**Background**

A builder of welding lines for car and van bodies needs a pneumatic power clamp with a hand lever. It holds sheet parts on the fixtures while robots weld them. Operators also work it by hand when a station is set up without air. The builder buys under a yearly framework contract after a tender.

**Goals**

- Stay shut when air is lost, against 380 N m at the arm's pivot (4 kN at 95 mm).
- Clamp with at least 1 kN at 95 mm from the pivot, on 5 bar.
- Open by 120°, adjustable down to 15° with the clamp on its fixture.
- Open or shut in about 1 s with 1 kg of tooling on the arm.
- Open and shut by hand with no more than 200 N.
- Signal "shut" and "open" at 24 V. The open signal must follow the opening angle without readjustment.
- Last 3 million cycles.

**Constraints**

- Head and cylinder at most 55 mm wide; shut height with the lever at most 310 mm; mass at most 3 kg.
- Air 5 to 6 bar from the fixture's valve, through G1/8 fittings. M12 four-pin A-coded plug.
- Fixture brackets at front or rear: four M6 on 35 × 25 mm, two 6 mm dowels between them. On the side away from the lever: two M6 and two dowels on the diagonals of that pattern, and an 8 mm key.
- Contact blocks seat 15 mm above the pivot and 23.5 mm to the lever side of the centre plane. Dowels (6 mm) are 90 and 110 mm from the pivot, M6 screws 80 and 100 mm.
- Weld spatter and dust, 5 to 45 °C.
- 800 clamps a year, at a works cost of about €280 each.
- The maker is a mid-sized fixture-equipment firm with its own machining, sheet-metal and assembly shops. Regular suppliers cover castings, forgings, plastics, rubber, heat treatment, coating and electronics.

---

**Holding 380 N m without air**

The pivot has to resist 4 kN at 95 mm. On a 25 mm crank that is 380 / 0.0246 = 15.4 kN. A cylinder acting directly would need 31,000 mm² at 5 bar, a bore of nearly 200 mm, and would let go when the air fails. So the cylinder only has to move a toggle, and the toggle holds.

The piston rod runs vertically behind the arm's pivot. A pair of 24.2 mm links joins it to the crank. When the clamp is shut the links lie almost square to the rod, and their rear pin stops 0.25 mm past dead centre. A load on the arm then pushes the links rearward into the head, not down the rod.

**Where the 15.4 kN goes**

A sliding block behind the links would rub at every closing. At 120 N m of clamping the links carry 4.9 kN, and a friction coefficient of 0.1 would take 490 N of the cylinder's thrust. Two 19 mm rollers on needle bearings avoid that. Each carries 7.7 kN at full hold against a static rating of 11 kN. They bear on hardened tracks set into the head, over the last 16 mm of travel.

The cross pin is 10 mm. Between link and roller it bends with 7.7 kN × 6.2 mm, about 490 MPa, so it is hardened 100Cr6. The links are 2.2 mm thick and see 7.7 kN / (10 × 2.2) = 350 MPa at the pin, so they are hardened 42CrMo4.

**A cylinder that cannot turn its piston**

A 40 mm round bore would do for thrust. Even in a 55 mm head it leaves about 3 mm of wall round the recessed cylinder cover. But it would not keep its piston from turning, and the opening angle is set by turning a screw in the piston. A flat oval bore of 46 × 32 mm has nearly the same area, 1,252 mm², and cannot turn. It gives 626 N at 5 bar and leaves 4.65 mm of wall in a head only 50 mm wide.

With the links 5° before dead centre, 626 N / tan 5° × 24.6 mm is 176 N m without friction. I count on 120 N m after losses, or 1.26 kN at 95 mm.

**Setting the opening from below**

From 120° down to 5° the piston and the linkage must move 52.6 mm apart. A setting thread placed in line with the rod would add that to the height, and only 33 mm is spare. So the piston rod is hollow and the M8 × 1 spindle screws up inside it. At the 5° end all 16 mm of the rod's thread is still engaged. A hexagon key reaches the spindle through a plugged hole in the bottom cap. A disc spring under its collar brakes it with about 0.9 N m.

The piston always runs down to the same cushion, whatever the angle.

**A head split down the middle**

The arm shaft and its crank are one piece, and the crank reaches 34.5 mm from an axis whose journals are 25 mm. It cannot go in through a bearing bore. The head is therefore two shells that meet at the centre plane, with the rooms for crank, links and rollers milled from the seam. This also encloses the toggle against spatter.

The two shells weigh about 0.8 kg in 6061-T6. In iron they would weigh about 2.1 kg and take the clamp past 3 kg. Anodising protects the surface, and the steel tracks take the roller load.

**An arm loaded off centre**

The contact block's centre lies 1.5 mm outside the middle of the lever-side leg, so that leg carries practically all the load. At the end of its throat that is 4.1 kN × 64 mm on a section 10 × 22 mm, or 330 MPa. Aluminium 6061-T6 yields at about 275 MPa, so the arm is 42CrMo4.

The lever-side bush takes 7.7 kN from the toggle and 7.7 kN from the offset load at right angles. Together that is 10.9 kN on 25 × 10 mm, 44 MPa against 250 allowed.

The arm seats on 16 mm squares standing on edge, held by caps from below. It comes off without opening the head.

**The hand lever**

The ball stands 107 mm above the lever's axis, so 200 N gives 21.4 N m. A 38.5 mm crank with a roller works in a slot across the rod head. It gives 557 N at mid-travel and 976 N at the lock, where the crank stands steepest. Breaking the lock at normal clamping force takes about 150 N at the rod head with greased pins. The lever leans out 15° to clear the head and the arm.

A release pin in the top of the head is the toggle's hard stop. Struck from outside, it drives the toggle back over centre.

**Two signals, one adjustment**

A cam on the rod head trips the shut sensor 0.5 mm before the stop. The links are then 0.6° from dead centre, inside the 1.2° friction angle of the crank pin. The open sensor looks at a small head on a rod fixed to the piston. Since the piston always ends at the same cushion, this signal needs no resetting.

Both sensors sit on a plastic carrier that closes a slot in the head's rear. Slotted holes move it 1 mm either way to trim the shut signal. The leads run along the carrier into a potted box with the M12 plug, and no cable crosses a moving joint. The air hoses go to fixed ports in the cap and the head.

**Making 800 a year to the cost**

Cast shells would still need their mounting faces, bearing seats and stepped rooms milled. At this volume I mill them from plate and pay for no patterns. Internal corners follow the cutter. The barrel is cut from an extrusion, because its oval bore would be slow to mill 75 mm deep. Links and cam are laser cut, so they need no press tools.

The carrier and box are moulded, with 0.6° of draft along one direction. The slanted lamp holes are drilled afterwards, which saves slides in the tool. Needle bearings, wrapped bushes, all seals but the piston's, sensors, plug and ball knob are bought.

**Assembly and service**

The linkage is pinned together on the bench and laid in the lever shell, and the other shell closes over it. The piston group goes in from below, then barrel and cap, held by four long M5 screws. The cassette hooks in at its upper end and takes two screws at the bottom, clear of any bracket. Arm and lever go on last. Seals in the cylinder can be changed with the head left closed.

**Check against the brief**

- **Holding 380 N m:** to be tested. The rollers have a margin of 1.4. If the lever-side square takes all the torque, its shear reaches about 450 MPa. The core of 16MnCr5 yields in shear at about 340 MPa. Before release the case depth, the notch at the root and the pull on that side's cap screws have to be worked out, or the square made larger.
- **Clamping 1 kN:** estimated at 1.26 kN, to be tested.
- **Opening angle:** met, 120° down to 5° (15° asked). The setting has no stop of its own at 5°; a little further on the rod head meets the release pin.
- **One second with 1 kg:** to be tested with the fixture's throttles.
- **Hand force 200 N:** to be tested. A clamp that is shimmed far too tight and runs dry may need the release pin.
- **Signals:** to be tested. With the clamp open at 15°, the steel round the lever's slot stands 1.65 mm beside the shut sensor and must not trip it; if it does, that steel has to be cut back. The shut signal is trimmed once at assembly.
- **3 million cycles:** to be tested.
- **Width and height:** met, 50 mm of 55 and 277 mm of 310.
- **Mass:** estimated at 2.5 kg, to be weighed.
- **Air, plug, bracket and contact-block interfaces:** met, with G1/8 ports, a four-pin A-coded M12 plug, M6 and 6 mm dowels on 35 × 25 mm, an 8 mm keyway, and the block's seat at 15 and 23.5 mm. One side dowel hole is only 6.4 mm deep, because the lever shaft's bearing lies behind it.
- **Spatter and dust:** to be tested. The gap round the sensor carrier is not sealed, and needs a gasket if dust gets through.
- **Temperature:** to be tested.
- **Cost:** not costed; quotes have to be compared with the €280. Milled shells, laser-cut links, simple moulds and bought bearings and sensors serve it.

One more weak spot is the joint of piston rod and rod head. Its shoulder has only 19 mm² because an O-ring seat lies inside it. At 25 N m it bears with about 12 kN, some 650 MPa. The hardness of both parts must be specified for that pressure, and the loss of preload worked out, before release.

design.py (build123d, millimetres) builds the pieces and their assembly, and ends with product, the parts list, where each made piece names the folder of its shop programs. Its other words: bodies: what moves as one, the first standing still; joins: how the copies of a body hold; joints: a tree, each at 0 in the pose drawn; after: joints that move first; holds_by: the pair that keeps a setting, or hand, or load; flexible: thin and springy; stops: copies that meet at the end of a range; loops: pins that close a linkage; couples: gears, screws, belts and cables; cables: drawn only; order: each copy with the way it comes from, and how far; show: about six seconds of the product at work; stands: false if it is held, hung or bolted down; mounted: what a wall, door or bench holds; along: threaded on before the wire is fixed; in_place: wound, tied or threaded where it sits; yearly: how many are made in a year; spec: the ratings, loads, sizes and flows of such a product; turn: leaves its place by turning; drives: what moves each axis; tools: tool points with their payload. Part 1 of 2:

FILE: design.py
"""Pneumatic toggle power clamp, size 40, with hand lever, offset fork arm and sensor cassette."""
from math import acos, asin, atan2, cos, degrees, hypot, pi, radians, sin, sqrt, tan
from typing import NamedTuple

from build123d import *


# x runs to the rear from the piston rod, y from the seam of the shells (lever at -y), z up from the underside of the head.

# Head: two shells that meet in a seam at y = 0
BLOCK_FRONT, REAR, BLOCK_TOP, BODY_Y = -32, 36, 35, 25
BAND_FRONT, BAND_REAR, BAND_TOP, BAND_BEVEL = -29.5, 32, 75, (6.5, 4.5)
NOSE, TOP, HEAD_Y, NOSE_R, BACK_R = -47, 148.5, 16.5, 15, 30
CHIN, CHIN_R = 74, 13  # underside of the nose
FRONT_PAD, FRONT_PAD_Y, FRONT_PAD_TOP = -33, 22, 72  # the front mounting face is raised, so that its threads end short of the lever's bush
MOUNT_THREAD, MOUNT_HOLE, MOUNT_DOWEL = 9, 10.5, 8  # depths on all four faces; M6 screws enter 8 to 9 and take 10 N m
KEY_Z, KEY_W, KEY_DEPTH = 49, 8, 3
PATTERN_W, PATTERN_H, SIDE_X, END_Z = 35, 25, 1, 55  # mounting holes, and their middles on the sides and ends
PORT_AT, PORT_SPOT, PORT_SPOT_DEPTH = (-23, 26.5), 15, 0.5
G18, G18_PITCH = 9.728, 0.907  # ISO 228 G1/8
OPEN_SCREWS = [(23.5, 130), (-26.5, 15)]  # shell screws whose holes run through
BLIND_SCREWS = [(-37, 138.5), (-15, 141), (30.5, 88), (-31, 79)]
SCREW_SEAT, DOWEL_D, DOWEL_SLIP, DOWEL_DEPTH, DOWELS = 11, 5, 5.02, 8.5, [(26, 112), (-24, 36.5)]

# Toggle
SHAFT_X, SHAFT_Z = -28.5, 100
CRANK, LINK, PAST_CENTRE, OPENING, LEAST_OPENING = 25, 24.2, 0.25, 120, 5
PIN, EYE_R, CRANK_EYE_R, LINK_WAIST, LINK_WAIST_R, PLAY, PRESS, LEAD_IN = 10, 7.5, 9.5, 13, 40, 0.03, 0.02, 0.4
CRANK_Y, BOSS_Y, LINK_T, ROOM_Y, GROOVE_Y = 2.7, 2.8, 2.2, 7.8, 15.2  # layers, from the seam outward
HUB_R, BOSS_R, CRANK_ROOM, OVERRUN = 15, 16.3, 0.6, 2
JOURNAL, SHAFT_BUSH_D, SHAFT_BUSH_L, SHAFT_SEAL_D, SHAFT_SEAL_W = 25, 28, 10, 27.4, 1.9  # wrapped bush, ISO 3547
SEAL_LEAD_L, SEAL_LEAD = 1.2, 0.38  # the cone on each journal that opens its O-ring
ROLLER_D, ROLLER_W, CUP_D, GROOVE_X = 19, 10, 14, 9.55  # drawn cup needle bearing HN1010
TRACK_Z, TRACK_L, TRACK_T, TRACK_TAIL = 119.5, 21, 6, 3.5
ROOM_FRONT, ROOM_TOP, ROOM_REAR, POCKET_R, SMALL_R = -37, 135, 29.3, 3.4, 2.2
STOP_Y, STOP_SCREW_L, ROD_HEAD_TOP = 5, 14, 8.2
RELEASE_D, RELEASE_COLLAR, RELEASE_COLLAR_T, RELEASE_SEAT, RELEASE_TRAVEL = 6.35, 9, 3, 142.5, 2
RELEASE_SEAL_Z, RELEASE_SEAL_D, RELEASE_SEAL_W = 146, 4.75, 1.4

SHUT_ANGLE = degrees(asin((-SHAFT_X - sqrt(LINK**2 - PAST_CENTRE**2)) / CRANK))


def crank_pin(opened):
    angle = radians(SHUT_ANGLE + opened)
    return SHAFT_X + CRANK * sin(angle), SHAFT_Z + CRANK * cos(angle)


def cross_pin_z(opened):
    x, z = crank_pin(opened)
    return z - sqrt(LINK**2 - x**2)


CRANK_PIN_X, CRANK_PIN_Z = crank_pin(0)
PIN_Z = CRANK_PIN_Z + PAST_CENTRE
STROKE = PIN_Z - cross_pin_z(OPENING)
SETTING = cross_pin_z(LEAST_OPENING) - cross_pin_z(OPENING)  # how far the spindle screws out of the rod

# Cylinder
CYL_X, CYL_Y, CYL_R, CAP_H, BARREL_H = 55, 50, 5, 13, 75.3
SEAM = 0.2  # the barrel bears on the cover, clear of the shells
BARREL_EDGE = 0.3  # both ends are broken all round
BORE_L, BORE_W, SPIGOT = 46, 32, 0.7  # flat oval with the area of a 40 bore
MOUTH, MOUTH_DEPTH, MOUTH_ANGLE = 0.5, 0.8, 30  # the bore's ends are wider for the spigots, and lead the piston's seal in
FACE_SEAL_OFF, FACE_SEAL_W, FACE_SEAL_DEPTH = 2.5, 2, 1.15
TIE_X, TIE_Y, TIE_HOLE, TIE_SINK = 21, 19.5, 5.5, 6.5
COVER_OFF, COVER_T, AIR_AT, AIR_D = 4.3, 9.5, (-20, -4), 3
ROD_D, ROD_PLAY, BUSH_D, BUSH_L, ROD_SEAL_D, ROD_SEAL_W = 14, 0.09, 20, 6, 18, 2.7  # chrome and the bush's press take 0.05 of the play
PISTON_T, PISTON_GAP, PISTON_SEAL_Z, PISTON_SEAL_W, PISTON_SEAL_DEPTH = 9.5, 0.2, 6.7, 2.8, 2.4
LIP, LIP_GAP, LIP_HOLLOW, LIP_SEAL_W = 0.3, 1.5, 0.15, 2.2  # the piston's seal
GUIDE_Z, GUIDE_W, GUIDE_T = 2.7, 2.5, 1.5
COLLAR_D, COLLAR_T, NECK_D, SPINDLE_D, SPINDLE_L, KEY_AF = 13, 2.5, 10, 8, 72, 4
NUT_D, NUT_L, ROD_NUT_L, ROD_STUD_D, ROD_STUD_L = 16, 5.5, 16, 12, 10
DISC_D, DISC_BORE, DISC_T, DISC_FREE, DISC_FITTED = 20, 10.2, 0.8, 1.35, 0.95  # disc spring DIN 2093 B 20, 730 N as fitted
RELIEF_W, FOOT_RELIEF_W, SPINDLE_RELIEF = 2, 1.5, 6.5
STUD_LAND, STUD_GROOVE_D, STUD_GROOVE_W, STUD_SEAT_D = 1.2, 10.6, 1.5, 12.2  # the stud's O-ring lies behind the seat's lead-in, squeezed by a fifth
STUD_LEAD_L, STUD_LEAD_ANGLE = 1.1, 15  # lead-in to ISO 3601-2; tumbling rounds its edges
ROD_EDGE = 0.1  # small, so that the rod's shoulder bears on 19 mm2 round the lead-in
CAP_FLOOR, CUSHION_D, CUSHION_T, CUSHION_MOUTH, CUSHION_RIM, BUMPER = 7, 24, 3, 22.6, 2, 0.5
PIPE_PLUG_L, PIPE_PLUG_SUNK = 8, 1.5  # DIN 906
ACCESS_D, ACCESS_T, ACCESS_L, ACCESS_SEAL_D = 15, 2.5, 5, 13.5  # the plug over the spindle
CAP_Z = -SEAM - BARREL_H - CAP_H
COVER_TOP = COVER_T - SEAM
PISTON_Z = CAP_Z + CAP_H + SPIGOT + BUMPER + STROKE
HEAD_Z = -CAP_Z  # the head above the floor

# Rod head and trip parts
ROD_HEAD_W, ROD_HEAD_L, ROD_HEAD_BOSS = 15, 51.5, 15
YOKE_X, YOKE_PRONG, YOKE_BACK, YOKE_FLOOR, YOKE_PLAY = 24.5, 4, -0.5, -2.5, 0.15
CAM_T, CAM_SCREWS, CAM_SINK, CAM_LEG, CAM_X, CAM_DROP, CAM_FACE = 4.76, (-15.5, -23), 6.8, 12, 20.7, 58.5, 6.5
SHUT_SIGNAL = 0.5  # before the stop: the links are then 0.6 degrees from dead centre, well inside their pins' friction angle
TRIP_AT, TRIP_D, TRIP_L, TRIP_STUD, TRIP_HEAD_D, TRIP_HEAD_L = (16.5, -3), 4, 78.3, 5, 9, 6
ROD_L = PIN_Z - ROD_HEAD_L - PISTON_Z - PISTON_T

# Arm, from the shaft
SQUARE, LEG_IN, LEG_OUT, ARM_LOW, ARM_TOP, ARM_BOSS = 16, 17, 27, 15, 37, 21
REACH, BRIDGE_IN, BRIDGE_OUT, PAD_Y, PAD_W, PAD_TAPER = 117, 70, 82, -23.5, 16, 12.5
ARM_SHOULDER, ARM_BACK_R, ARM_THROAT_R, ARM_R = 13, 12, 10, 5
WINDOW_R = 3
PAD_DOWELS, PAD_SCREWS = (110, 90), (100, 80)
ARM_SCREW_X, ARM_CAP_T, ARM_CAP_H, ARM_CAP_W, ARM_CAP_GAP, WASHER_T = 15, 8, 16, 18.4, 0.5, 0.7
SQUARE_R, SQUARE_EDGE, ROOT_R, VEE_RELIEF, VEE_RELIEF_Z = 1, 0.5, 0.76, 2.38, -10.3

# Hand lever
LEVER_X, LEVER_Z = SIDE_X - PATTERN_W / 2, KEY_Z + PATTERN_H / 2
HUB_BACK, HUB_L, HUB_D, HUB_FACE_D, HUB_BAND, HUB_GAP, LEVER_SQUARE = -25.5, 15, 28.5, 25, 2, 1.6, 8
HUB_SCREW_X, HUB_SCREW_Y, HUB_SEAT, SET_SCREW_Y, SET_SCREW_L = 9, -5, 7.5, -10.3, 12
LEVER_ROOT, LEVER_LEAN, LEVER_L, LEVER_D, BALL_D = -4.8, 15, 111, 12, 40
LEVER_SEAT, LEVER_SPIGOT_D, LEVER_SPIGOT_L, BALL_FLAT, BALL_STUD = 12, 8, 4, 17, 14
LEVER_CRANK, LEVER_CRANK_T, LEVER_CRANK_Y, LEVER_HUB_R, LEVER_TIP_R, LEVER_ROOT_R = 38.5, 3.4, -7.9, 6.5, 5.5, 0.38
LEVER_JOURNAL, LEVER_BUSH_D, LEVER_BUSH_L, LEVER_END = 10, 12, 10, -39
FAR_JOURNAL, FAR_BUSH_D, FAR_BUSH_L = 8, 10, 8
LEVER_POCKET_Y, LEVER_SEAL_W, LEVER_FLOAT = 11.7, 1.9, 0.2
DRIVER_D, DRIVER_W, DRIVER_PIN = 8, 5, 5
LEVER_SEAL_Y = LEVER_POCKET_Y + LEVER_BUSH_L + LEVER_SEAL_W
LEVER_HALF = degrees(asin(STROKE / 2 / LEVER_CRANK))
DRIVER_X, DRIVER_Z = LEVER_X + LEVER_CRANK * cos(radians(LEVER_HALF)), LEVER_Z + STROKE / 2

# Sensor cassette
FLANGE_T, FLANGE_W, FLANGE_H, FLANGE_Z = 3, 49, 32, 17.5
FLANGE_SCREWS, TRIM = [(-18.5, 6.5), (5.7, 6.5)], 1  # slots let the cassette slide, to set the shut signal
BOX_X, BOX_Y, BOX_H, BOX_Z, BOX_SCREW_Z = 18, 47, 18, 21.5, -3.5
BEVEL, BEVEL_END, LAMPS, LENS_D, LABEL, LABEL_Y = 4, -6.5, (-19.5, -14.5, -9.5), 3, (10, 16, 1), -10
PLUG_Y, PLUG_Z, PLUG_D, PLUG_L, BLANK_X = 17, 2.5, 12, 12, 11.5
WALL, DRAFT, TUBE_D, PLUG_SPIGOT, PLUG_PINS = 1.8, 0.6, 9, 8, 5
PLUG_BOSS_L, PLUG_NECK, PLUG_NECK_FROM, PLUG_NECK_L = 3.4, 5.6, 1.1, 1.3  # the box is moulded round a square neck on the plug
BOARD_X, BOARD_T, BOARD_L, BOARD_W, NOTCH = 10.4, 1.6, 42.4, 13.4, 10.2
SOCKET_Y, SOCKET_Z, LEAD_D = 7.5, 3.7, 1.6
WINDOW_LOW, WINDOW_TOP, SLOT_Y, RAIL_PLAY, RAIL_X, RAIL_T = 10.5, 31, 11.5, 0.15, 21.5, 2.2
RAIL_TOP, SLOT_TOP, HOOK_ANGLE = 78, 81.5, 15  # the rail's tip hooks behind the head's rear wall
SENSOR_W, SENSOR_L = 8, 14
BOX_AT = REAR + FLANGE_T

PITCH = {3: 0.5, 4: 0.7, 5: 0.8, 6: 1, 8: 1.25, G18: G18_PITCH}
PX, NX, PY, NY, PZ, NZ = (1, 0, 0), (-1, 0, 0), (0, 1, 0), (0, -1, 0), (0, 0, 1), (0, 0, -1)


class Bore(NamedTuple):
    """A hole from its mouth: plain, reamed, or tapped to the depth of thread."""
    at: tuple
    along: tuple
    d: float
    depth: float
    thread: float = 0
    reamed: bool = False
    point: float = 140
    fine: float = 0

    @property
    def pitch(self):
        return self.fine or PITCH[self.d]

    @property
    def drill(self):
        return round(self.d - self.pitch, 1) if self.thread else round(self.d - 0.2, 1) if self.reamed else self.d

    @property
    def drilled(self):
        return self.depth + 0.6 * self.reamed

    def profile(self):
        steps = [(self.drill, 0)]
        if self.thread:
            steps = [(self.d, 0), (self.d, self.thread), (self.drill, self.thread)]
        if self.reamed:
            steps = [(self.d + 0.6, 0), (self.d, 0.3), (self.d, self.depth), (self.drill, self.depth)]
        return [*steps, (self.drill, self.drilled), (0, self.drilled + self.drill / 2 / tan(radians(self.point / 2)))]


def turned(outside, inside=(), about=Plane.XY):
    """A solid of revolution from (diameter, z) points, both lists running the same way."""
    inside = inside or [(0, outside[0][1]), (0, outside[-1][1])]
    points = list(dict.fromkeys((round(d / 2, 6), round(z, 6)) for d, z in [*outside, *reversed(inside)]))
    with BuildPart() as part:
        with BuildSketch(Plane(about.origin, x_dir=about.x_dir, z_dir=-about.y_dir)):
            Polygon(*points, align=None)
        revolve(axis=Axis(about.origin, about.z_dir))
    return part.part


def sink(bores):
    for bore in bores:
        add(turned(bore.profile(), about=Plane(bore.at, z_dir=bore.along)), mode=Mode.SUBTRACT)


def groove(d, z0, z1):
    add(turned([(40, z0), (40, z1)], [(d, z0), (d, z1)]), mode=Mode.SUBTRACT)


def outline(*corners):
    """A polygon; a third number rounds that corner."""
    with BuildSketch() as sketch:
        Polygon(*(corner[:2] for corner in corners), align=None)
        for x, y, radius in (corner for corner in corners if len(corner) == 3):
            fillet(sketch.vertices().sort_by_distance((x, y, 0))[0], radius)
    return sketch.sketch


def belt(*wheels):
    """The outline that runs anticlockwise round circles (x, y, r); a negative radius is a hollow."""
    ring = list(zip(wheels, wheels[1:] + wheels[:1]))
    normals = [atan2(b[1] - a[1], b[0] - a[0]) - acos(max(-1, min(1, round((a[2] - b[2]) / hypot(b[0] - a[0], b[1] - a[1]), 9)))) for a, b in ring]
    on = lambda wheel, angle: (wheel[0] + wheel[2] * cos(angle), wheel[1] + wheel[2] * sin(angle))
    with BuildSketch() as sketch:
        with BuildLine():
            for (a, b), first, last in zip(ring, normals[-1:] + normals[:-1], normals):
                sweep = (last - first) % (2 * pi) - 2 * pi * (a[2] < 0)
                ThreePointArc(on(a, first), on(a, first + sweep / 2), on(a, last))
                if (Vector(on(a, last)) - Vector(on(b, last))).length > 1e-5:
                    Line(on(a, last), on(b, last))
        make_face()
    return sketch.sketch


def layer(sketch, y0, y1, mode=Mode.ADD):
    """Extrudes a side view (x, z) from y0 to y1."""
    extrude(Plane.XZ.offset(-y0) * sketch, amount=abs(y1 - y0), dir=(0, y1 - y0, 0), mode=mode)


def oval(offset=0.0):
    with BuildSketch() as sketch:
        SlotOverall(BORE_L + 2 * offset, BORE_W + 2 * offset)
    return sketch.sketch


def oval_band(inner, outer):
    with BuildSketch() as sketch:
        add(oval(outer))
        add(oval(inner), mode=Mode.SUBTRACT)
    return sketch.sketch


def diamond(across_flats):
    tip = across_flats / sqrt(2)
    return outline((tip, 0), (0, tip), (-tip, 0), (0, -tip))


def chamfered(d, z0, z1, edge=LEAD_IN):
    """The profile of a diameter with both ends broken; a negative edge suits a hole."""
    return [(d - 2 * edge, z0), (d, z0 + abs(edge)), (d, z1 - abs(edge)), (d - 2 * edge, z1)]


ALONG_Y = Plane((0, 0, 0), x_dir=PX, z_dir=PY)
TIES = [(sx * TIE_X, sy * TIE_Y) for sx in (-1, 1) for sy in (-1, 1)]


# ---------------------------------------------------------------- head

def track_outline(play=0.0):
    """A dovetail, from the middle of its running face."""
    front, back = TRACK_L / 2 - play, TRACK_L / 2 + TRACK_TAIL - play
    return outline((0, -front), (TRACK_T, -back, SMALL_R), (TRACK_T, back, SMALL_R), (0, front))


def crank_outline(opened=0.0, room=0.0):
    """From the arm shaft's axis."""
    return Rot(0, 0, -SHUT_ANGLE - opened) * belt((0, 0, HUB_R + room), (0, CRANK, CRANK_EYE_R + room))


def toggle_room(round_boss):
    """What the toggle sweeps: the crank's layer, or the links' layer round the bearing boss."""
    r, yoke_top, foot = POCKET_R, DRIVER_Z + DRIVER_D / 2 + YOKE_PRONG + 1, 2
    with BuildSketch() as sketch:
        add(outline((-12, foot, r), (24, foot, r), (24, WINDOW_LOW), (REAR + 4, WINDOW_LOW), (REAR + 4, WINDOW_TOP), (ROOM_REAR, WINDOW_TOP),
                    (ROOM_REAR, BAND_TOP - 4, r), (YOKE_X + 1.5, BAND_TOP), (YOKE_X + 1.5, yoke_top, r), (GROOVE_X, yoke_top, 3), (GROOVE_X, ROOM_TOP, r),
                    (ROOM_FRONT, ROOM_TOP, r), (ROOM_FRONT, 90), (-17, 79.2), (-17, 72), (LEVER_X - 9.2, 67, 6), (LEVER_X - 9.2, 56, 6), (-12, 47)))
        with Locations((SHAFT_X, SHAFT_Z)):
            Circle(BOSS_R, mode=Mode.SUBTRACT) if round_boss else add([crank_outline(opened, CRANK_ROOM) for opened in (0, OPENING + OVERRUN)])
        if round_boss:
            fillet([v for v in sketch.vertices() if abs(hypot(v.X - SHAFT_X, v.Y - SHAFT_Z) - BOSS_R) < 0.01 and v.X < SHAFT_X + 10], SMALL_R)
    return sketch.sketch


def shell_bores(side):
    inward, across = (0, -side, 0), (0, side, 0)
    face, row = side * BODY_Y, side * PATTERN_W / 2
    front, rear, low, high = SIDE_X - PATTERN_W / 2, SIDE_X + PATTERN_W / 2, KEY_Z - PATTERN_H / 2, KEY_Z + PATTERN_H / 2
    # Mounting faces: four M6 and two 6 H7 at each end, two M6 and two 6 H7 on the far side, two M6 and one 6 H7 on the lever side
    bores = [Bore((x, face, z), inward, 6, MOUNT_HOLE, thread=MOUNT_THREAD, point=180) for x, z in ((front, low), (rear, high))]
    bores += [Bore((rear, face, low), inward, 6, MOUNT_DOWEL, reamed=True)]
    for x, way in ((BAND_REAR, NX), (FRONT_PAD, PX)):
        bores += [Bore((x, row, z), way, 6, MOUNT_HOLE, thread=MOUNT_THREAD, point=180) for z in (END_Z - PATTERN_H / 2, END_Z + PATTERN_H / 2)]
        bores += [Bore((x, row, END_Z), way, 6, MOUNT_DOWEL, reamed=True)]
    bores += [Bore((REAR, y, z), NX, 5, 10.5, thread=9.2, point=180) for y, z in FLANGE_SCREWS if y * side > 0]
    bores += [Bore((x, y, 0), PZ, 5, 10.5, thread=9.2, point=180) for x, y in TIES if y * side > 0]
    if side < 0:
        bores += [Bore((x, 0, z), across, DOWEL_D - 0.01, DOWEL_DEPTH, reamed=True) for x, z in DOWELS]
        bores += [Bore((x, 0, z), across, 5, 12, thread=10.3) for x, z in BLIND_SCREWS]
        bores += [Bore((x, 0, z), across, 5, (BODY_Y if z < BAND_TOP else HEAD_Y) + 0.5, thread=10.3) for x, z in OPEN_SCREWS]
        bores += [Bore((PORT_AT[0], face, PORT_AT[1]), inward, PORT_SPOT, PORT_SPOT_DEPTH, point=180),
                  Bore((PORT_AT[0], face, PORT_AT[1]), inward, G18, 22.5, thread=9, point=180),  # port that opens the clamp
                  Bore((*AIR_AT, COVER_TOP), PZ, AIR_D, PORT_AT[1] - COVER_TOP)]
    else:
        for x, z in OPEN_SCREWS + BLIND_SCREWS:
            skin = BODY_Y if z < BAND_TOP else HEAD_Y
            bores += [Bore((x, skin, z), inward, 9, skin - SCREW_SEAT, point=180), Bore((x, 0, z), across, 5.5, SCREW_SEAT + 1)]
        bores += [Bore((DOWELS[0][0], 0, DOWELS[0][1]), across, DOWEL_SLIP, DOWEL_DEPTH, reamed=True),
                  Bore((front, face, high), inward, 6, 6.4, reamed=True, point=180),
                  Bore((NOSE, STOP_Y, CRANK_PIN_Z), PX, 4, ROOM_FRONT - NOSE + 2.6, thread=ROOM_FRONT - NOSE + 1.5)]
    return bores


BUSH_SEAT = BOSS_Y + LEAD_IN + SHAFT_BUSH_L
SHAFT_BORE = [(SHAFT_BUSH_D + 2 * LEAD_IN, BOSS_Y), (SHAFT_BUSH_D, BOSS_Y + LEAD_IN), (SHAFT_BUSH_D, BUSH_SEAT), (SHAFT_SEAL_D, BUSH_SEAT),
              (SHAFT_SEAL_D, BUSH_SEAT + SHAFT_SEAL_W), (JOURNAL + 0.4, BUSH_SEAT + SHAFT_SEAL_W), (JOURNAL + 0.4, HEAD_Y)]
LEVER_SEATS = {-1: (LEVER_BUSH_D, LEVER_POCKET_Y, LEVER_SEAL_Y), 1: (FAR_BUSH_D, ROOM_Y, ROOM_Y + FAR_BUSH_L + 0.3)}  # diameter, mouth and floor
BLOCK_OUTLINE = [(BLOCK_FRONT, BLOCK_TOP), (BLOCK_FRONT, 0), (REAR, 0), (REAR, BLOCK_TOP), (BAND_REAR, BLOCK_TOP), (BAND_REAR, BAND_TOP)]


def side_view():
    return outline((FRONT_PAD, BLOCK_TOP), *BLOCK_OUTLINE, (REAR, BAND_TOP), (REAR, TOP, BACK_R), (NOSE, TOP, NOSE_R), (NOSE, CHIN, CHIN_R), (FRONT_PAD, CHIN))


def dowel_slot():
    """In the far shell the second dowel stands in a slot that points at the first."""
    (x0, z0), (x1, z1) = DOWELS
    with BuildSketch() as sketch:
        with Locations((x1, z1)):
            SlotCenterToCenter(1, DOWEL_SLIP + 0.02, rotation=degrees(atan2(z0 - z1, x0 - x1)))
    return sketch.sketch


def shell_body(side):
    """A head half as milled, before it is drilled."""
    cut = Mode.SUBTRACT
    with BuildPart() as shell:
        layer(side_view(), 0, side * HEAD_Y)
        for front, top, y0, y1 in ((FRONT_PAD, FRONT_PAD_TOP, HEAD_Y, FRONT_PAD_Y), (BAND_FRONT, BAND_TOP - BAND_BEVEL[1], FRONT_PAD_Y, BODY_Y)):
            layer(outline((front, BLOCK_TOP), *BLOCK_OUTLINE, (BAND_FRONT + BAND_BEVEL[0], BAND_TOP), (front, top)), side * y0, side * y1)
        with Locations((0, side * BODY_Y, KEY_Z)):
            Box(2 * REAR, 2 * KEY_DEPTH, KEY_W, mode=cut)
        # Rooms for crank, links, roller and track
        layer(toggle_room(False), 0, side * BOSS_Y, cut)
        layer(toggle_room(True), 0, side * ROOM_Y, cut)
        groove_end = PIN_Z - STROKE - ROLLER_D / 2 - 1
        layer(outline(*((x, z, POCKET_R) for x, z in ((-GROOVE_X, groove_end), (GROOVE_X, groove_end), (GROOVE_X, ROOM_TOP), (-GROOVE_X, ROOM_TOP)))), 0, side * GROOVE_Y, cut)
        layer(Pos(GROOVE_X - 0.02, TRACK_Z) * track_outline(), 0, side * GROOVE_Y, cut)
        # Chamber for the release pin's collar
        half, low = RELEASE_COLLAR / 2 + SMALL_R + 0.3, RELEASE_SEAT - RELEASE_COLLAR_T - RELEASE_TRAVEL
        layer(outline(*((x, z, SMALL_R) for x, z in ((-half, low), (half, low), (half, RELEASE_SEAT), (-half, RELEASE_SEAT)))), 0, side * (RELEASE_COLLAR / 2 + 0.3), cut)
        if side < 0:
            # The lever crank's sweep
            tip = LEVER_TIP_R + 0.8
            layer(belt((LEVER_X, LEVER_Z, LEVER_HUB_R + 0.8), (DRIVER_X, DRIVER_Z - STROKE, tip), (LEVER_X, LEVER_Z, LEVER_CRANK + tip), (DRIVER_X, DRIVER_Z, tip)), 0, -LEVER_POCKET_Y, cut)
        else:
            # The slot that the cassette's rail closes, with a pocket for its tip
            front = RAIL_X - RAIL_PLAY
            layer(outline((front, WINDOW_LOW, SMALL_R), (REAR + 4, WINDOW_LOW), (REAR + 4, BAND_TOP), (BAND_REAR, BAND_TOP), (BAND_REAR, SLOT_TOP, SMALL_R),
                          (front, SLOT_TOP, SMALL_R)), 0, SLOT_Y, cut)
    return shell.part


def shell(side):
    cut, across = Mode.SUBTRACT, (0, side, 0)
    with BuildPart() as half:
        add(shell_body(side))
        add(turned(SHAFT_BORE, about=Plane((SHAFT_X, 0, SHAFT_Z), z_dir=across)), mode=cut)
        seat, mouth, floor = LEVER_SEATS[side]
        exit_hole = [(LEVER_JOURNAL + 0.3, floor), (LEVER_JOURNAL + 0.3, BODY_Y)] if side < 0 else []
        add(turned([(seat + 2 * LEAD_IN, mouth), (seat, mouth + LEAD_IN), (seat, floor), *exit_hole], about=Plane((LEVER_X, 0, LEVER_Z), z_dir=across)), mode=cut)
        add(turned([(RELEASE_D, ROOM_TOP - 1), (RELEASE_D, TOP + 1)]), mode=cut)
        extrude(oval(COVER_OFF + 0.05), amount=COVER_TOP, mode=cut)
        if side > 0:
            layer(dowel_slot(), 0, DOWEL_DEPTH, cut)
        sink(shell_bores(side))
    return half.part


def make_lever_shell():
    return shell(-1)


def make_far_shell():
    return shell(1)


def make_track():
    with BuildPart() as track:
        extrude(track_outline(0.05), amount=GROOVE_Y - 0.05)
    return track.part


RELEASE_L = TOP - PIN_Z - ROD_HEAD_TOP
RELEASE_PROFILE = [*chamfered(RELEASE_D - 0.1, 0, RELEASE_L)[:2],
                   *((d, RELEASE_L - TOP + RELEASE_SEAT - z) for d, z in ((RELEASE_D - 0.1, RELEASE_COLLAR_T), (RELEASE_COLLAR, RELEASE_COLLAR_T), (RELEASE_COLLAR, 0), (RELEASE_D - 0.1, 0))),
                   *chamfered(RELEASE_D - 0.1, 0, RELEASE_L)[2:]]


RELEASE_GROOVE = [RELEASE_L - TOP + RELEASE_SEAL_Z + s * RELEASE_SEAL_W / 2 for s in (-1, 1)]


def make_release_pin():
    """Its collar is the toggle's hard stop. An O-ring seals it and keeps it flush with the head until it is struck"""
    with BuildPart() as pin:
        add(turned(RELEASE_PROFILE))
        groove(RELEASE_SEAL_D, *RELEASE_GROOVE)
    return pin.part


# ---------------------------------------------------------------- toggle

SQUARE_FROM, EYE = LEG_IN - 0.8, PIN + PLAY


def shaft_square():
    with BuildSketch() as sketch:
        RectangleRounded(SQUARE, SQUARE, SQUARE_R, rotation=45)
    return sketch.sketch


def make_arm_shaft(stock=0.0):
    """Crank and both squares in one; stock is what grinding takes from each side."""
    journal = JOURNAL - PLAY + 2 * stock
    half = [(journal, SQUARE_FROM - SEAL_LEAD_L), (journal - 2 * SEAL_LEAD, SQUARE_FROM)]
    with BuildPart() as shaft:
        layer(crank_outline(), -CRANK_Y, CRANK_Y)
        add(turned([*((d, -y) for d, y in reversed(half)), *half], about=ALONG_Y))
        fillet([e for e in shaft.edges().filter_by(GeomType.CIRCLE) if abs(e.radius - journal / 2) < 0.01 and abs(e.center().Y) < BOSS_Y], ROOT_R)
        layer(shaft_square(), -LEG_OUT, LEG_OUT)
        fillet([e for e in shaft.edges() if abs(abs(e.center().Y) - SQUARE_FROM) < 0.01 and e.length < 2 * SQUARE], ROOT_R)
        chamfer([e for e in shaft.edges() if abs(e.center().Y) > LEG_OUT - 0.01], SQUARE_EDGE)
        eye = Plane((CRANK_PIN_X - SHAFT_X, 0, CRANK_PIN_Z - SHAFT_Z), z_dir=PY)
        add(turned(chamfered(EYE - 2 * stock, -CRANK_Y, CRANK_Y, -LEAD_IN - stock), about=eye), mode=Mode.SUBTRACT)
    return shaft.part


# Both pins are pressed into both links, as in a chain; crank and rod head turn on them between the links
LINK_Y, LINK_BORE, ROLLER_BORE = BOSS_Y + LINK_T, PIN - PRESS, CUP_D - PRESS
CRANK_PIN_Y, CROSS_PIN_Y, ROLLER_Y = LINK_Y + LEAD_IN, GROOVE_Y - 0.2, LINK_Y + 0.1
CRANK_PIN_PROFILE = chamfered(PIN, -CRANK_PIN_Y, CRANK_PIN_Y)
CROSS_PIN_PROFILE = [*chamfered(PIN - PLAY, -CROSS_PIN_Y, CROSS_PIN_Y)[:2], (PIN - PLAY, -LINK_Y - LEAD_IN), (PIN, -LINK_Y),
                     (PIN, LINK_Y), (PIN - PLAY, LINK_Y + LEAD_IN), *chamfered(PIN - PLAY, -CROSS_PIN_Y, CROSS_PIN_Y)[2:]]


def make_crank_pin():
    return turned(CRANK_PIN_PROFILE)


def make_cross_pin():
    """Its ends are the races of the rollers' needles."""
    return turned(CROSS_PIN_PROFILE)


def link_outline():
    """Waisted to pass the boss of the arm shaft's bush."""
    hollow = LINK_WAIST / 2 + LINK_WAIST_R
    return belt((-LINK / 2, 0, EYE_R), (0, -hollow, -LINK_WAIST_R), (LINK / 2, 0, EYE_R), (0, hollow, -LINK_WAIST_R))


def make_link():
    with BuildPart() as link:
        with BuildSketch():
            add(link_outline())
            with GridLocations(LINK, 0, 2, 1):
                Circle(LINK_BORE / 2, mode=Mode.SUBTRACT)
        extrude(amount=LINK_T)
    return link.part


def make_roller():
    return turned(chamfered(ROLLER_D, 0, ROLLER_W, 0.3), chamfered(ROLLER_BORE, 0, ROLLER_W, -0.3))


YOKE_Z = DRIVER_Z - PIN_Z
ROD_HEAD_BORES = [Bore((0, 0, -ROD_HEAD_L), PZ, ROD_STUD_D, ROD_STUD_L + 3.1, thread=ROD_STUD_L + 1.5, fine=1),
                  *(Bore((0, CRANK_Y, z), NY, 3, 8, thread=6.5) for z in CAM_SCREWS)]
# Seat of the O-ring that shuts the hollow rod, from its mouth
STUD_SEAT_L, STUD_MOUTH = STUD_LAND + STUD_GROOVE_W, STUD_SEAT_D + 2 * STUD_LEAD_L * tan(radians(STUD_LEAD_ANGLE))
STUD_SEAT = [(STUD_MOUTH, 0), (STUD_SEAT_D, STUD_LEAD_L), (STUD_SEAT_D, STUD_SEAT_L)]


def rod_head_body():
    """From the cross pin: an eye between the links, a forked yoke for the lever's driver, a boss for the rod."""
    w, slot = ROD_HEAD_W / 2, (DRIVER_D + YOKE_PLAY) / 2
    prong, boss = slot + YOKE_PRONG, ROD_HEAD_BOSS - ROD_HEAD_L
    with BuildPart() as head:
        layer(belt((0, ROD_HEAD_TOP - w, w), (0, -EYE_R - 4, w)), -CRANK_Y, CRANK_Y)
        layer(outline((-w, -ROD_HEAD_L), (w, -ROD_HEAD_L), (w, -EYE_R - 4), (-w, -EYE_R - 4)), -w, CRANK_Y)
        layer(outline((-w, -ROD_HEAD_L), (w, -ROD_HEAD_L), (w, boss), (-w, boss)), CRANK_Y, w)
        layer(outline((0, YOKE_Z - prong - 5), (w, YOKE_Z - prong - 5), (w, YOKE_Z - prong, POCKET_R), (YOKE_X, YOKE_Z - prong, 1), (YOKE_X, YOKE_Z + prong, 1),
                      (w, YOKE_Z + prong, POCKET_R), (w, YOKE_Z + prong + 5), (0, YOKE_Z + prong + 5)), -w, YOKE_BACK)
        layer(belt((DRIVER_X - 0.3, YOKE_Z, slot), (YOKE_X + slot, YOKE_Z, slot)), -w, YOKE_FLOOR, Mode.SUBTRACT)
    return head.part


def make_rod_head():
    with BuildPart() as head:
        add(rod_head_body())
        add(turned(chamfered(EYE, -CRANK_Y, CRANK_Y, -LEAD_IN), about=ALONG_Y), mode=Mode.SUBTRACT)
        sink(ROD_HEAD_BORES)
        add(turned(STUD_SEAT, about=Plane.XY.offset(-ROD_HEAD_L)), mode=Mode.SUBTRACT)
    return head.part


CAM_BORES = [Bore((0, z, 0), PZ, 3.4, CAM_T + 1) for z in CAM_SCREWS]


def cam_outline():
    """From the cross pin. The upper edge of its nose passes the middle of the upper sensor SHUT_SIGNAL before the stop."""
    top, foot, heel, back, nose = CAM_SCREWS[0] + 4.5, CAM_SCREWS[1] - 4.5, ROD_HEAD_W / 2 + 0.5, 16, CAM_FACE - CAM_DROP
    return outline((-4.5, top, 2), (-4.5, foot, 2), (2, foot, 2), (heel, foot - 6, 4), (heel, 5 - ROD_HEAD_L, 4), (CAM_LEG, 1 - ROD_HEAD_L, 2), (CAM_LEG, -CAM_DROP, 1),
                   (CAM_X, -CAM_DROP, 1), (CAM_X, nose, 0.3), (back, nose, 1), (back, foot - 4, 4), (5.5, CAM_SCREWS[1] + 2, 3), (4.5, top, 2))


def make_trip_cam():
    with BuildPart() as cam:
        extrude(cam_outline(), amount=CAM_T, dir=PZ)
        sink(CAM_BORES)
        with Locations(*(bore.at for bore in CAM_BORES)):
            Cone(CAM_SINK / 2, 0, CAM_SINK / 2, align=(Align.CENTER, Align.CENTER, Align.MIN), mode=Mode.SUBTRACT)
    return cam.part


# ---------------------------------------------------------------- cylinder

MOUTH_CONE = MOUTH / tan(radians(MOUTH_ANGLE))


def make_barrel():
    """Cut from an extrusion; the bore is burnished to size in one pass and polished after anodising, to Ra 0.4."""
    with BuildPart() as barrel:
        with BuildSketch():
            RectangleRounded(CYL_X, CYL_Y, CYL_R)
            add(oval(), mode=Mode.SUBTRACT)
            with Locations(*TIES):
                Circle(TIE_HOLE / 2, mode=Mode.SUBTRACT)
        extrude(amount=BARREL_H)
        chamfer([edge for end in barrel.faces().filter_by(Axis.Z) for edge in end.outer_wire().edges()], BARREL_EDGE)
        for end in (Plane.XY, Plane((0, 0, BARREL_H), x_dir=PX, z_dir=NZ)):
            extrude(end * oval(MOUTH), amount=MOUTH_DEPTH, mode=Mode.SUBTRACT)
            extrude(end.offset(MOUTH_DEPTH) * oval(MOUTH), amount=2 * MOUTH_CONE, taper=MOUTH_ANGLE, mode=Mode.SUBTRACT)
        seat = oval_band(FACE_SEAL_OFF - FACE_SEAL_W / 2, FACE_SEAL_OFF + FACE_SEAL_W / 2)
        for z in (0, BARREL_H - FACE_SEAL_DEPTH):
            extrude(Pos(0, 0, z) * seat, amount=FACE_SEAL_DEPTH, dir=PZ, mode=Mode.SUBTRACT)
    return barrel.part


CAP_FACE, SPIGOT_OFF = CAP_H + SPIGOT, MOUTH - 0.05
CUSHION_Z = CAP_FACE - CUSHION_T
CUSHION_SEAT = [(CUSHION_D, CUSHION_Z), (CUSHION_D, CUSHION_Z + CUSHION_RIM), (CUSHION_MOUTH, CUSHION_Z + CUSHION_RIM)]
CAP_BORES = [*(Bore((x, y, 0), PZ, 9, TIE_SINK, point=180) for x, y in TIES), *(Bore((x, y, CAP_H), NZ, TIE_HOLE, CAP_H - TIE_SINK + 1) for x, y in TIES),
             Bore((0, 0, 0), PZ, ACCESS_D + 1, ACCESS_T, point=180), Bore((0, 0, ACCESS_T), PZ, G18, CAP_FLOOR + 2.5, thread=CAP_FLOOR),  # access to the spindle
             Bore((0, -CYL_Y / 2, CAP_H / 2), PY, G18, 9, thread=7.5, point=180), Bore((0, -CYL_Y / 2, CAP_H / 2), PY, 5, 18.5),  # port that shuts the clamp
             Bore((CYL_X / 2, 0, CAP_H / 2), NX, G18, 12.5, thread=11, point=180), Bore((CYL_X / 2, 0, CAP_H / 2), NX, 5, 21),  # its other position
             Bore((0, -13.8, CAP_FACE), NZ, 1, 6)]  # the cushion's bleed hole


def cap_body():
    with BuildPart() as cap:
        with BuildSketch():
            RectangleRounded(CYL_X, CYL_Y, CYL_R)
        extrude(amount=CAP_H)
        extrude(oval(SPIGOT_OFF), amount=CAP_FACE)
        add(turned([(NUT_D + 1, CAP_FLOOR), (NUT_D + 1, CUSHION_Z), *CUSHION_SEAT, (CUSHION_MOUTH, CAP_FACE)]), mode=Mode.SUBTRACT)
    return cap.part


def make_bottom_cap():
    with BuildPart() as cap:
        add(cap_body())
        sink(CAP_BORES)
    return cap.part


TRIP_BUSH_D, TRIP_BUSH_L, TRIP_SEAL_W, AIR_SEAL_DEPTH = 7, 4, 2, 1.15
BUSH_Z = COVER_T - BUSH_L - 0.1
GLAND = [(ROD_D + 0.3, -SPIGOT), (ROD_D + 0.3, BUSH_Z - ROD_SEAL_W), (ROD_SEAL_D, BUSH_Z - ROD_SEAL_W), (ROD_SEAL_D, BUSH_Z), (BUSH_D, BUSH_Z),
         (BUSH_D, COVER_T - LEAD_IN), (BUSH_D + 2 * LEAD_IN, COVER_T)]
COVER_BORES = [Bore((*TRIP_AT, COVER_T), NZ, TRIP_D + 0.3, COVER_T + 1.5), Bore((*TRIP_AT, COVER_T), NZ, 6.6, TRIP_BUSH_L + TRIP_SEAL_W, point=180),
               Bore((*AIR_AT, COVER_T), NZ, AIR_D, COVER_T + 1.5), Bore((*AIR_AT, COVER_T), NZ, 6.1, AIR_SEAL_DEPTH, point=180)]
TRIP_BUSH_SEAT = Bore((*TRIP_AT, COVER_T), NZ, TRIP_BUSH_D, TRIP_BUSH_L, reamed=True, point=180)
CAM_ROOM, CAM_ROOM_DEPTH = Pos((CAM_LEG + CAM_X) / 2, CRANK_Y + CAM_T / 2) * RectangleRounded(CAM_X - CAM_LEG + 2.4, CAM_T + 2, SMALL_R), 7.2  # for the trip cam's nose


def cover_body():
    with BuildPart() as cover:
        extrude(oval(COVER_OFF), amount=COVER_T)
        extrude(oval(SPIGOT_OFF), amount=-SPIGOT)
        extrude(Pos(0, 0, COVER_T) * CAM_ROOM, amount=-CAM_ROOM_DEPTH, mode=Mode.SUBTRACT)
    return cover.part


def make_top_cover():
    """Hidden in the head, it closes the barrel and carries the rod's seal and bush."""
    with BuildPart() as cover:
        add(cover_body())
        add(turned(GLAND), mode=Mode.SUBTRACT)
        sink([*COVER_BORES, TRIP_BUSH_SEAT])
    return cover.part


BUSH_OUTSIDE, BUSH_INSIDE = chamfered(BUSH_D + 0.04, 0, BUSH_L), chamfered(ROD_D, 0, BUSH_L, -0.3)


def make_rod_bush():
    return turned(BUSH_OUTSIDE, BUSH_INSIDE)


PISTON_GROOVES = [(PISTON_SEAL_Z, PISTON_SEAL_W, PISTON_SEAL_DEPTH), (GUIDE_Z, GUIDE_W + 0.1, GUIDE_T + 0.06)]
DISC_Z = PISTON_T - COLLAR_T - DISC_FITTED
PISTON_BORES = [Bore((0, 0, PISTON_T), NZ, DISC_D + 0.5, PISTON_T - DISC_Z, point=180), Bore((0, 0, DISC_Z), NZ, NECK_D, DISC_Z + 1, reamed=True),
                Bore((*TRIP_AT, PISTON_T), NZ, 3, 7.5, thread=TRIP_STUD + 1)]


def make_piston():
    with BuildPart() as piston:
        extrude(oval(-PISTON_GAP), amount=PISTON_T)
        for z, width, depth in PISTON_GROOVES:
            extrude(Pos(0, 0, z - width / 2) * oval_band(-depth, 1), amount=width, dir=PZ, mode=Mode.SUBTRACT)
        sink(PISTON_BORES)
    return piston.part


def make_piston_seal():
    """Moulded to the oval, with two lips and flat sides, so that it cannot roll in its groove."""
    half = [(-PISTON_SEAL_DEPTH, LIP_SEAL_W / 2), (-LIP_HOLLOW, LIP_SEAL_W / 2), (LIP, LIP_GAP / 2)]
    with BuildPart() as seal:
        with BuildSketch(Plane.YZ):
            with Locations((BORE_W / 2, 0)):
                add(outline(*((off, -z) for off, z in half), (-LIP_HOLLOW, 0), *reversed(half)))
        sweep(path=oval().wire())
    return seal.part


NECK = NECK_D - 0.04
NECK_SEAL_Z, NECK_SEAL_W, NECK_SEAL_D = 3, 2, 7.6
SPINDLE_TIP, SPINDLE_FOOT = PISTON_T + SPINDLE_L, -NUT_L
SPINDLE_UPPER = [(SPINDLE_D - 1.6, SPINDLE_TIP), (SPINDLE_D, SPINDLE_TIP - 0.8), (SPINDLE_D, PISTON_T), (COLLAR_D, PISTON_T), (COLLAR_D, PISTON_T - COLLAR_T)]
SPINDLE_LOWER = [(SPINDLE_D - 1.2, SPINDLE_FOOT), (SPINDLE_D, SPINDLE_FOOT + 0.6), (SPINDLE_D, 0), (NECK - 0.6, 0), (NECK, 0.5), (NECK, PISTON_T - COLLAR_T)]
KEY_DEPTH_IN = 4.5


def make_spindle():
    """Turns in the piston and screws into the rod: it sets the opening angle. A disc spring under its collar brakes it with about 0.9 N m."""
    with BuildPart() as spindle:
        add(turned([*SPINDLE_LOWER, *reversed(SPINDLE_UPPER)]))
        groove(SPINDLE_RELIEF, PISTON_T, PISTON_T + RELIEF_W)
        groove(SPINDLE_RELIEF, -FOOT_RELIEF_W, 0)
        groove(NECK_SEAL_D, NECK_SEAL_Z - NECK_SEAL_W / 2, NECK_SEAL_Z + NECK_SEAL_W / 2)
        sink([Bore((0, 0, SPINDLE_FOOT), PZ, KEY_AF, KEY_DEPTH_IN + 1)])
        with BuildSketch(Plane.XY.offset(SPINDLE_FOOT)):
            RegularPolygon((KEY_AF + 0.05) / 2, 6, major_radius=False)
        extrude(amount=KEY_DEPTH_IN, mode=Mode.SUBTRACT)
    return spindle.part


NUT_PROFILE = [(NUT_D - 1.2, 0), (NUT_D, 1.2), (NUT_D, NUT_L - 0.3), (NUT_D - 0.6, NUT_L)]
NUT_PIN_HOLES = [Bore((x, 0, 0), PZ, 2, 2.5, point=118) for x in (-5.7, 5.7)]  # for a pin spanner


def make_cushion_nut():
    """Holds the piston, and is the spigot that enters the cushion seal."""
    with BuildPart() as nut:
        add(turned(NUT_PROFILE, [(SPINDLE_D, 0), (SPINDLE_D, NUT_L)]))
        sink(NUT_PIN_HOLES)
    return nut.part


ROD, ROD_END = ROD_D - ROD_PLAY, ROD_L + ROD_STUD_L
ROD_PROFILE = [(ROD - 0.9, 0), (ROD, 1.2), (ROD, ROD_L - ROD_EDGE), (ROD - 2 * ROD_EDGE, ROD_L), (ROD_STUD_D, ROD_L), (ROD_STUD_D, ROD_END - 0.6), (ROD_STUD_D - 1.2, ROD_END)]
STUD_GROOVE = (ROD_L + STUD_LAND, ROD_L + STUD_SEAT_L)  # also the thread's relief; the O-ring goes over the thread on a sleeve
ROD_HOLLOW = Bore((0, 0, ROD_END), NZ, SPINDLE_D + 0.5, ROD_END - ROD_NUT_L)


def make_piston_rod():
    """Hollow: it is the threaded sleeve that the spindle runs in."""
    with BuildPart() as rod:
        add(turned(ROD_PROFILE, [(SPINDLE_D, 0), (SPINDLE_D, ROD_END)]))
        groove(STUD_GROOVE_D, *STUD_GROOVE)
        sink([ROD_HOLLOW])
    return rod.part


TRIP_RELIEF, TRIP_RELIEF_W = 2.3, 1.1
TRIP_END = [(2.3, -TRIP_STUD), (3, 0.35 - TRIP_STUD), (3, 0), (TRIP_D - 0.6, 0), (TRIP_D - PLAY, 0.6)]


def make_trip_rod():
    """Rides on the piston, so that the open signal follows the setting."""
    with BuildPart() as rod:
        add(turned([*TRIP_END, *((d, TRIP_L - z) for d, z in reversed(TRIP_END))]))
        groove(TRIP_RELIEF, -TRIP_RELIEF_W, 0)
        groove(TRIP_RELIEF, TRIP_L, TRIP_L + TRIP_RELIEF_W)
    return rod.part


def make_trip_head():
    return turned(chamfered(TRIP_HEAD_D, 0, TRIP_HEAD_L), [(3, 0), (3, TRIP_HEAD_L)])


# ---------------------------------------------------------------- arm

LEG_Y = (LEG_IN + LEG_OUT) / 2
ARM_BORES = [*(Bore((-x, PAD_Y, ARM_LOW), PZ, 6, ARM_TOP - ARM_LOW + 0.5, reamed=True) for x in PAD_DOWELS),
             *(Bore((-x, PAD_Y, ARM_LOW), PZ, 7, ARM_TOP - ARM_LOW + 0.5) for x in PAD_SCREWS),
             *(Bore((sx * ARM_SCREW_X, sy * LEG_Y, 0), PZ, 6, 12, thread=10) for sx in (-1, 1) for sy in (-1, 1))]


def arm_side():
    return outline((ARM_BOSS, 0), (ARM_BOSS, ARM_SHOULDER, ARM_BACK_R), (ARM_BOSS + ARM_SHOULDER - ARM_TOP, ARM_TOP, ARM_BACK_R), (-REACH, ARM_TOP),
                   (-REACH, ARM_LOW), (-ARM_BOSS, ARM_LOW, ARM_THROAT_R), (-ARM_BOSS, 0))


def arm_plan():
    inner, outer = PAD_Y + PAD_W / 2, PAD_Y - PAD_W / 2
    return outline((ARM_BOSS, -LEG_OUT), (ARM_BOSS, -LEG_IN), (-BRIDGE_IN, -LEG_IN, WINDOW_R), (-BRIDGE_IN, LEG_IN, WINDOW_R), (ARM_BOSS, LEG_IN), (ARM_BOSS, LEG_OUT),
                   (-BRIDGE_OUT, LEG_OUT, ARM_R), (-BRIDGE_OUT, inner, ARM_R), (-REACH, inner), (-REACH, outer), (-BRIDGE_IN, outer), (PAD_TAPER - BRIDGE_IN, -LEG_OUT, ARM_R))


def arm_body():
    with BuildPart() as arm:
        extrude(arm_plan(), amount=ARM_TOP, dir=PZ)
        layer(arm_side(), -2 * LEG_OUT, 2 * LEG_OUT, Mode.INTERSECT)
    return arm.part


def make_arm():
    with BuildPart() as arm:
        add(arm_body())
        layer(diamond(SQUARE), -2 * LEG_OUT, 2 * LEG_OUT, Mode.SUBTRACT)
        sink(ARM_BORES)
    return arm.part


ARM_CAP_BORES = [Bore((x, 0, -ARM_CAP_T), PZ, 6.4, ARM_CAP_T + 0.5) for x in (-ARM_SCREW_X, ARM_SCREW_X)]


def arm_cap_body():
    """The rear leg closes fully and locates the arm; the front one keeps a gap and clamps. Hardened to 44 HRC."""
    w, half = ARM_CAP_W / 2, (LEG_OUT - LEG_IN) / 2
    with BuildPart() as cap:
        layer(outline((ARM_BOSS, 0), (0, 0), (0, -ARM_CAP_GAP), (-ARM_BOSS, -ARM_CAP_GAP), (-ARM_BOSS, -ARM_CAP_T), (-w, -ARM_CAP_T, ROOT_R), (-w, -ARM_CAP_H),
                      (w, -ARM_CAP_H), (w, -ARM_CAP_T, ROOT_R), (ARM_BOSS, -ARM_CAP_T)), -half, half)
    return cap.part


def make_arm_cap():
    with BuildPart() as cap:
        add(arm_cap_body())
        layer(diamond(SQUARE), -LEG_OUT, LEG_OUT, Mode.SUBTRACT)
        with Locations(Plane((0, 0, VEE_RELIEF_Z), z_dir=PY)):
            Cylinder(VEE_RELIEF / 2, LEG_OUT, mode=Mode.SUBTRACT)
        sink(ARM_CAP_BORES)
    return cap.part


# ---------------------------------------------------------------- hand lever

LEVER_RUN, FAR_RUN, DRIVER_RUN = LEVER_JOURNAL - 0.04, FAR_JOURNAL - 0.04, DRIVER_PIN - 0.08
LEVER_BACK, LEVER_NEAR, LEVER_INNER = LEVER_CRANK_Y - LEVER_CRANK_T, LEVER_FLOAT - LEVER_POCKET_Y, ROOM_Y - LEVER_FLOAT
LEVER_FAR, DRIVER_END, LEVER_SHOULDER, LEVER_RAMP = LEVER_INNER + FAR_BUSH_L, LEVER_CRANK_Y + DRIVER_W, HUB_BACK + 0.2, 30

LEVER_SHAFT_PROFILE = [*chamfered(LEVER_RUN, LEVER_END, LEVER_NEAR)[:2], (LEVER_RUN, LEVER_NEAR), (2 * LEVER_HUB_R, LEVER_NEAR),
                       (2 * LEVER_HUB_R, LEVER_INNER), (FAR_RUN, LEVER_INNER), *chamfered(FAR_RUN, LEVER_INNER, LEVER_FAR)[2:]]
LEVER_FLATS = [45 + LEVER_HALF + 90 * k for k in range(4)]


def lever_crank_outline():
    """Hollowed on its upper side, where the toggle's roller comes to rest."""
    return belt((0, 0, LEVER_HUB_R), (LEVER_CRANK, 0, LEVER_TIP_R), (9.4, 13.7, -10))


def make_lever_shaft():
    """Shaft, crank and the driver's stud in one, with the crank along x. The flats run out in ramps, over which the O-ring goes on."""
    flat = outline((LEVER_SQUARE / 2, LEVER_END), (LEVER_SQUARE, LEVER_END), (LEVER_SQUARE, LEVER_SHOULDER + LEVER_SQUARE / 2 / tan(radians(LEVER_RAMP))),
                   (LEVER_SQUARE / 2, LEVER_SHOULDER))
    stud = [(DRIVER_RUN, LEVER_CRANK_Y), *chamfered(DRIVER_RUN, LEVER_CRANK_Y, DRIVER_END)[2:]]
    with BuildPart() as shaft:
        add(turned([(3 * LEVER_CRANK, LEVER_BACK), (3 * LEVER_CRANK, LEVER_CRANK_Y), (2 * LEVER_HUB_R, LEVER_CRANK_Y), (2 * LEVER_HUB_R, 0)], about=ALONG_Y))
        fillet(shaft.edges().filter_by(GeomType.CIRCLE).group_by(Axis.Y)[1].sort_by(SortBy.RADIUS)[0], ROOT_R)
        layer(lever_crank_outline(), LEVER_BACK, 0, Mode.INTERSECT)
        add(turned(LEVER_SHAFT_PROFILE, about=ALONG_Y))
        for angle in LEVER_FLATS:
            extrude(Rot(0, angle, 0) * flat, amount=LEVER_SQUARE, both=True, mode=Mode.SUBTRACT)
        add(turned(stud, about=Plane((LEVER_CRANK, 0, 0), x_dir=PX, z_dir=PY)))
        roots = ((LEVER_RUN, LEVER_NEAR), (FAR_RUN, LEVER_INNER), (DRIVER_RUN, LEVER_CRANK_Y))
        fillet([e for e in shaft.edges().filter_by(GeomType.CIRCLE) if any(hypot(2 * e.radius - d, e.center().Y - y) < 0.01 for d, y in roots)], LEVER_ROOT_R)
    return shaft.part


def make_driver_roller():
    return turned(chamfered(DRIVER_D, 0, DRIVER_W, 0.3), chamfered(DRIVER_PIN, 0, DRIVER_W, -0.3))


HUB_CROWN = (27.6, -8.5)  # a point on the hub's arc
LEVER_WAY = (0, -sin(radians(LEVER_LEAN)), cos(radians(LEVER_LEAN)))
SET_SCREW_WAY = (-sqrt(0.5), 0, sqrt(0.5))


def on_lever(length):
    return 0, LEVER_ROOT + length * LEVER_WAY[1], length * LEVER_WAY[2]


def on_set_screw(length):
    return length * SET_SCREW_WAY[0], SET_SCREW_Y, length * SET_SCREW_WAY[2]


def reverse(way):
    return tuple(-v for v in way)


HUB_BORES = [Bore((x, HUB_SCREW_Y, HUB_GAP / 2), PZ, 5, 16, thread=14) for x in (-HUB_SCREW_X, HUB_SCREW_X)]
HUB_SET_SCREW = Bore(on_set_screw(14), reverse(SET_SCREW_WAY), 4, 13.2, thread=12)
HUB_SOCKET = [Bore(on_lever(16), reverse(LEVER_WAY), LEVER_D + 0.1, 16 - LEVER_SEAT, point=180),
              Bore(on_lever(LEVER_SEAT), reverse(LEVER_WAY), LEVER_SPIGOT_D, LEVER_SPIGOT_L + 0.3, point=180)]
HUB_CAP_SEATS = [Bore((x, HUB_SCREW_Y, -HUB_D / 2), PZ, 11, HUB_D / 2 - HUB_SEAT, point=180) for x in (-HUB_SCREW_X, HUB_SCREW_X)]
HUB_CAP_BORES = [Bore((x, HUB_SCREW_Y, -HUB_SEAT), PZ, 5.3, HUB_SEAT) for x in (-HUB_SCREW_X, HUB_SCREW_X)]


def hub_half(side):
    """One half of the split hub, from its back face."""
    with BuildPart() as hub:
        with BuildSketch():
            with BuildLine():
                Polyline((HUB_D / 2, -HUB_BAND), (HUB_D / 2, 0), (0, 0), (0, -HUB_L), (HUB_FACE_D / 2, -HUB_L))
                ThreePointArc((HUB_FACE_D / 2, -HUB_L), (HUB_CROWN[0] / 2, HUB_CROWN[1]), (HUB_D / 2, -HUB_BAND))
            make_face()
        revolve(axis=Axis.Y)
        split(bisect_by=Plane.XY.offset(side * HUB_GAP / 2), keep=Keep.TOP if side > 0 else Keep.BOTTOM)
        layer(diamond(LEVER_SQUARE), -HUB_L, 0, Mode.SUBTRACT)
    return hub.part


def make_lever_hub():
    with BuildPart() as hub:
        add(hub_half(1))
        sink([*HUB_BORES, HUB_SET_SCREW, *HUB_SOCKET])
    return hub.part


def make_lever_cap():
    with BuildPart() as cap:
        add(hub_half(-1))
        sink(HUB_CAP_SEATS + HUB_CAP_BORES)
    return cap.part


LEVER_BAR_L = LEVER_L - BALL_FLAT - LEVER_SEAT
LEVER_ROD_PROFILE = [(LEVER_SPIGOT_D - 0.9, -LEVER_SPIGOT_L), (LEVER_SPIGOT_D - 0.1, 0.4 - LEVER_SPIGOT_L), (LEVER_SPIGOT_D - 0.1, 0), (LEVER_D, 0), (LEVER_D, LEVER_BAR_L),
                     (10, LEVER_BAR_L), (10, LEVER_BAR_L + BALL_STUD - 1), (8, LEVER_BAR_L + BALL_STUD)]
BALL_RELIEF, BALL_RELIEF_W = 7.8, 3


def make_lever_rod():
    with BuildPart() as rod:
        add(turned(LEVER_ROD_PROFILE))
        groove(BALL_RELIEF, LEVER_BAR_L, LEVER_BAR_L + BALL_RELIEF_W)
    return rod.part


# ---------------------------------------------------------------- sensor cassette

STRIP_FACE, RAIL_Y, RAIL_LOW = BAND_REAR - RAIL_PLAY, SLOT_Y - RAIL_PLAY, WINDOW_LOW + TRIM + RAIL_PLAY
STRIP_X, LEDGE_Z, LEDGE_DRAFT = BAND_REAR - 2.3, BLOCK_TOP - 0.4, 0.12
INSERT_Z = BOX_Z + BOX_SCREW_Z
INSERT_BORE = Bore((BOX_AT, 0, INSERT_Z), NX, 6, 7.5, point=180)


def behind_slot():
    """Side view of all that lies in front of the head's stepped rear face; the rail stays below the mounting face."""
    return outline((0, -20), (REAR, -20), (REAR, LEDGE_Z - LEDGE_DRAFT), (STRIP_FACE, LEDGE_Z + LEDGE_DRAFT), (STRIP_FACE, TOP), (0, TOP))


def lead_slot():
    """From the middle of the box's rim."""
    with BuildSketch() as sketch:
        with Locations((0, SOCKET_Z + 0.6)):
            SlotOverall(2 * SOCKET_Y + 3, 4)
    return sketch.sketch


def box_lips():
    """They locate the box, from the middle of its rim."""
    with BuildPart() as lips:
        with BuildSketch(Plane.YZ):
            RectangleRounded(BOX_Y - 2 * WALL - 0.3, BOX_H - 2 * WALL - 0.3, 1.8)
            RectangleRounded(BOX_Y - 2 * WALL - 2.9, BOX_H - 2 * WALL - 2.9, 0.5, mode=Mode.SUBTRACT)
            Rectangle(BOX_Y / 2, BOX_H, mode=Mode.SUBTRACT)
        extrude(amount=1.5)
    return lips.part
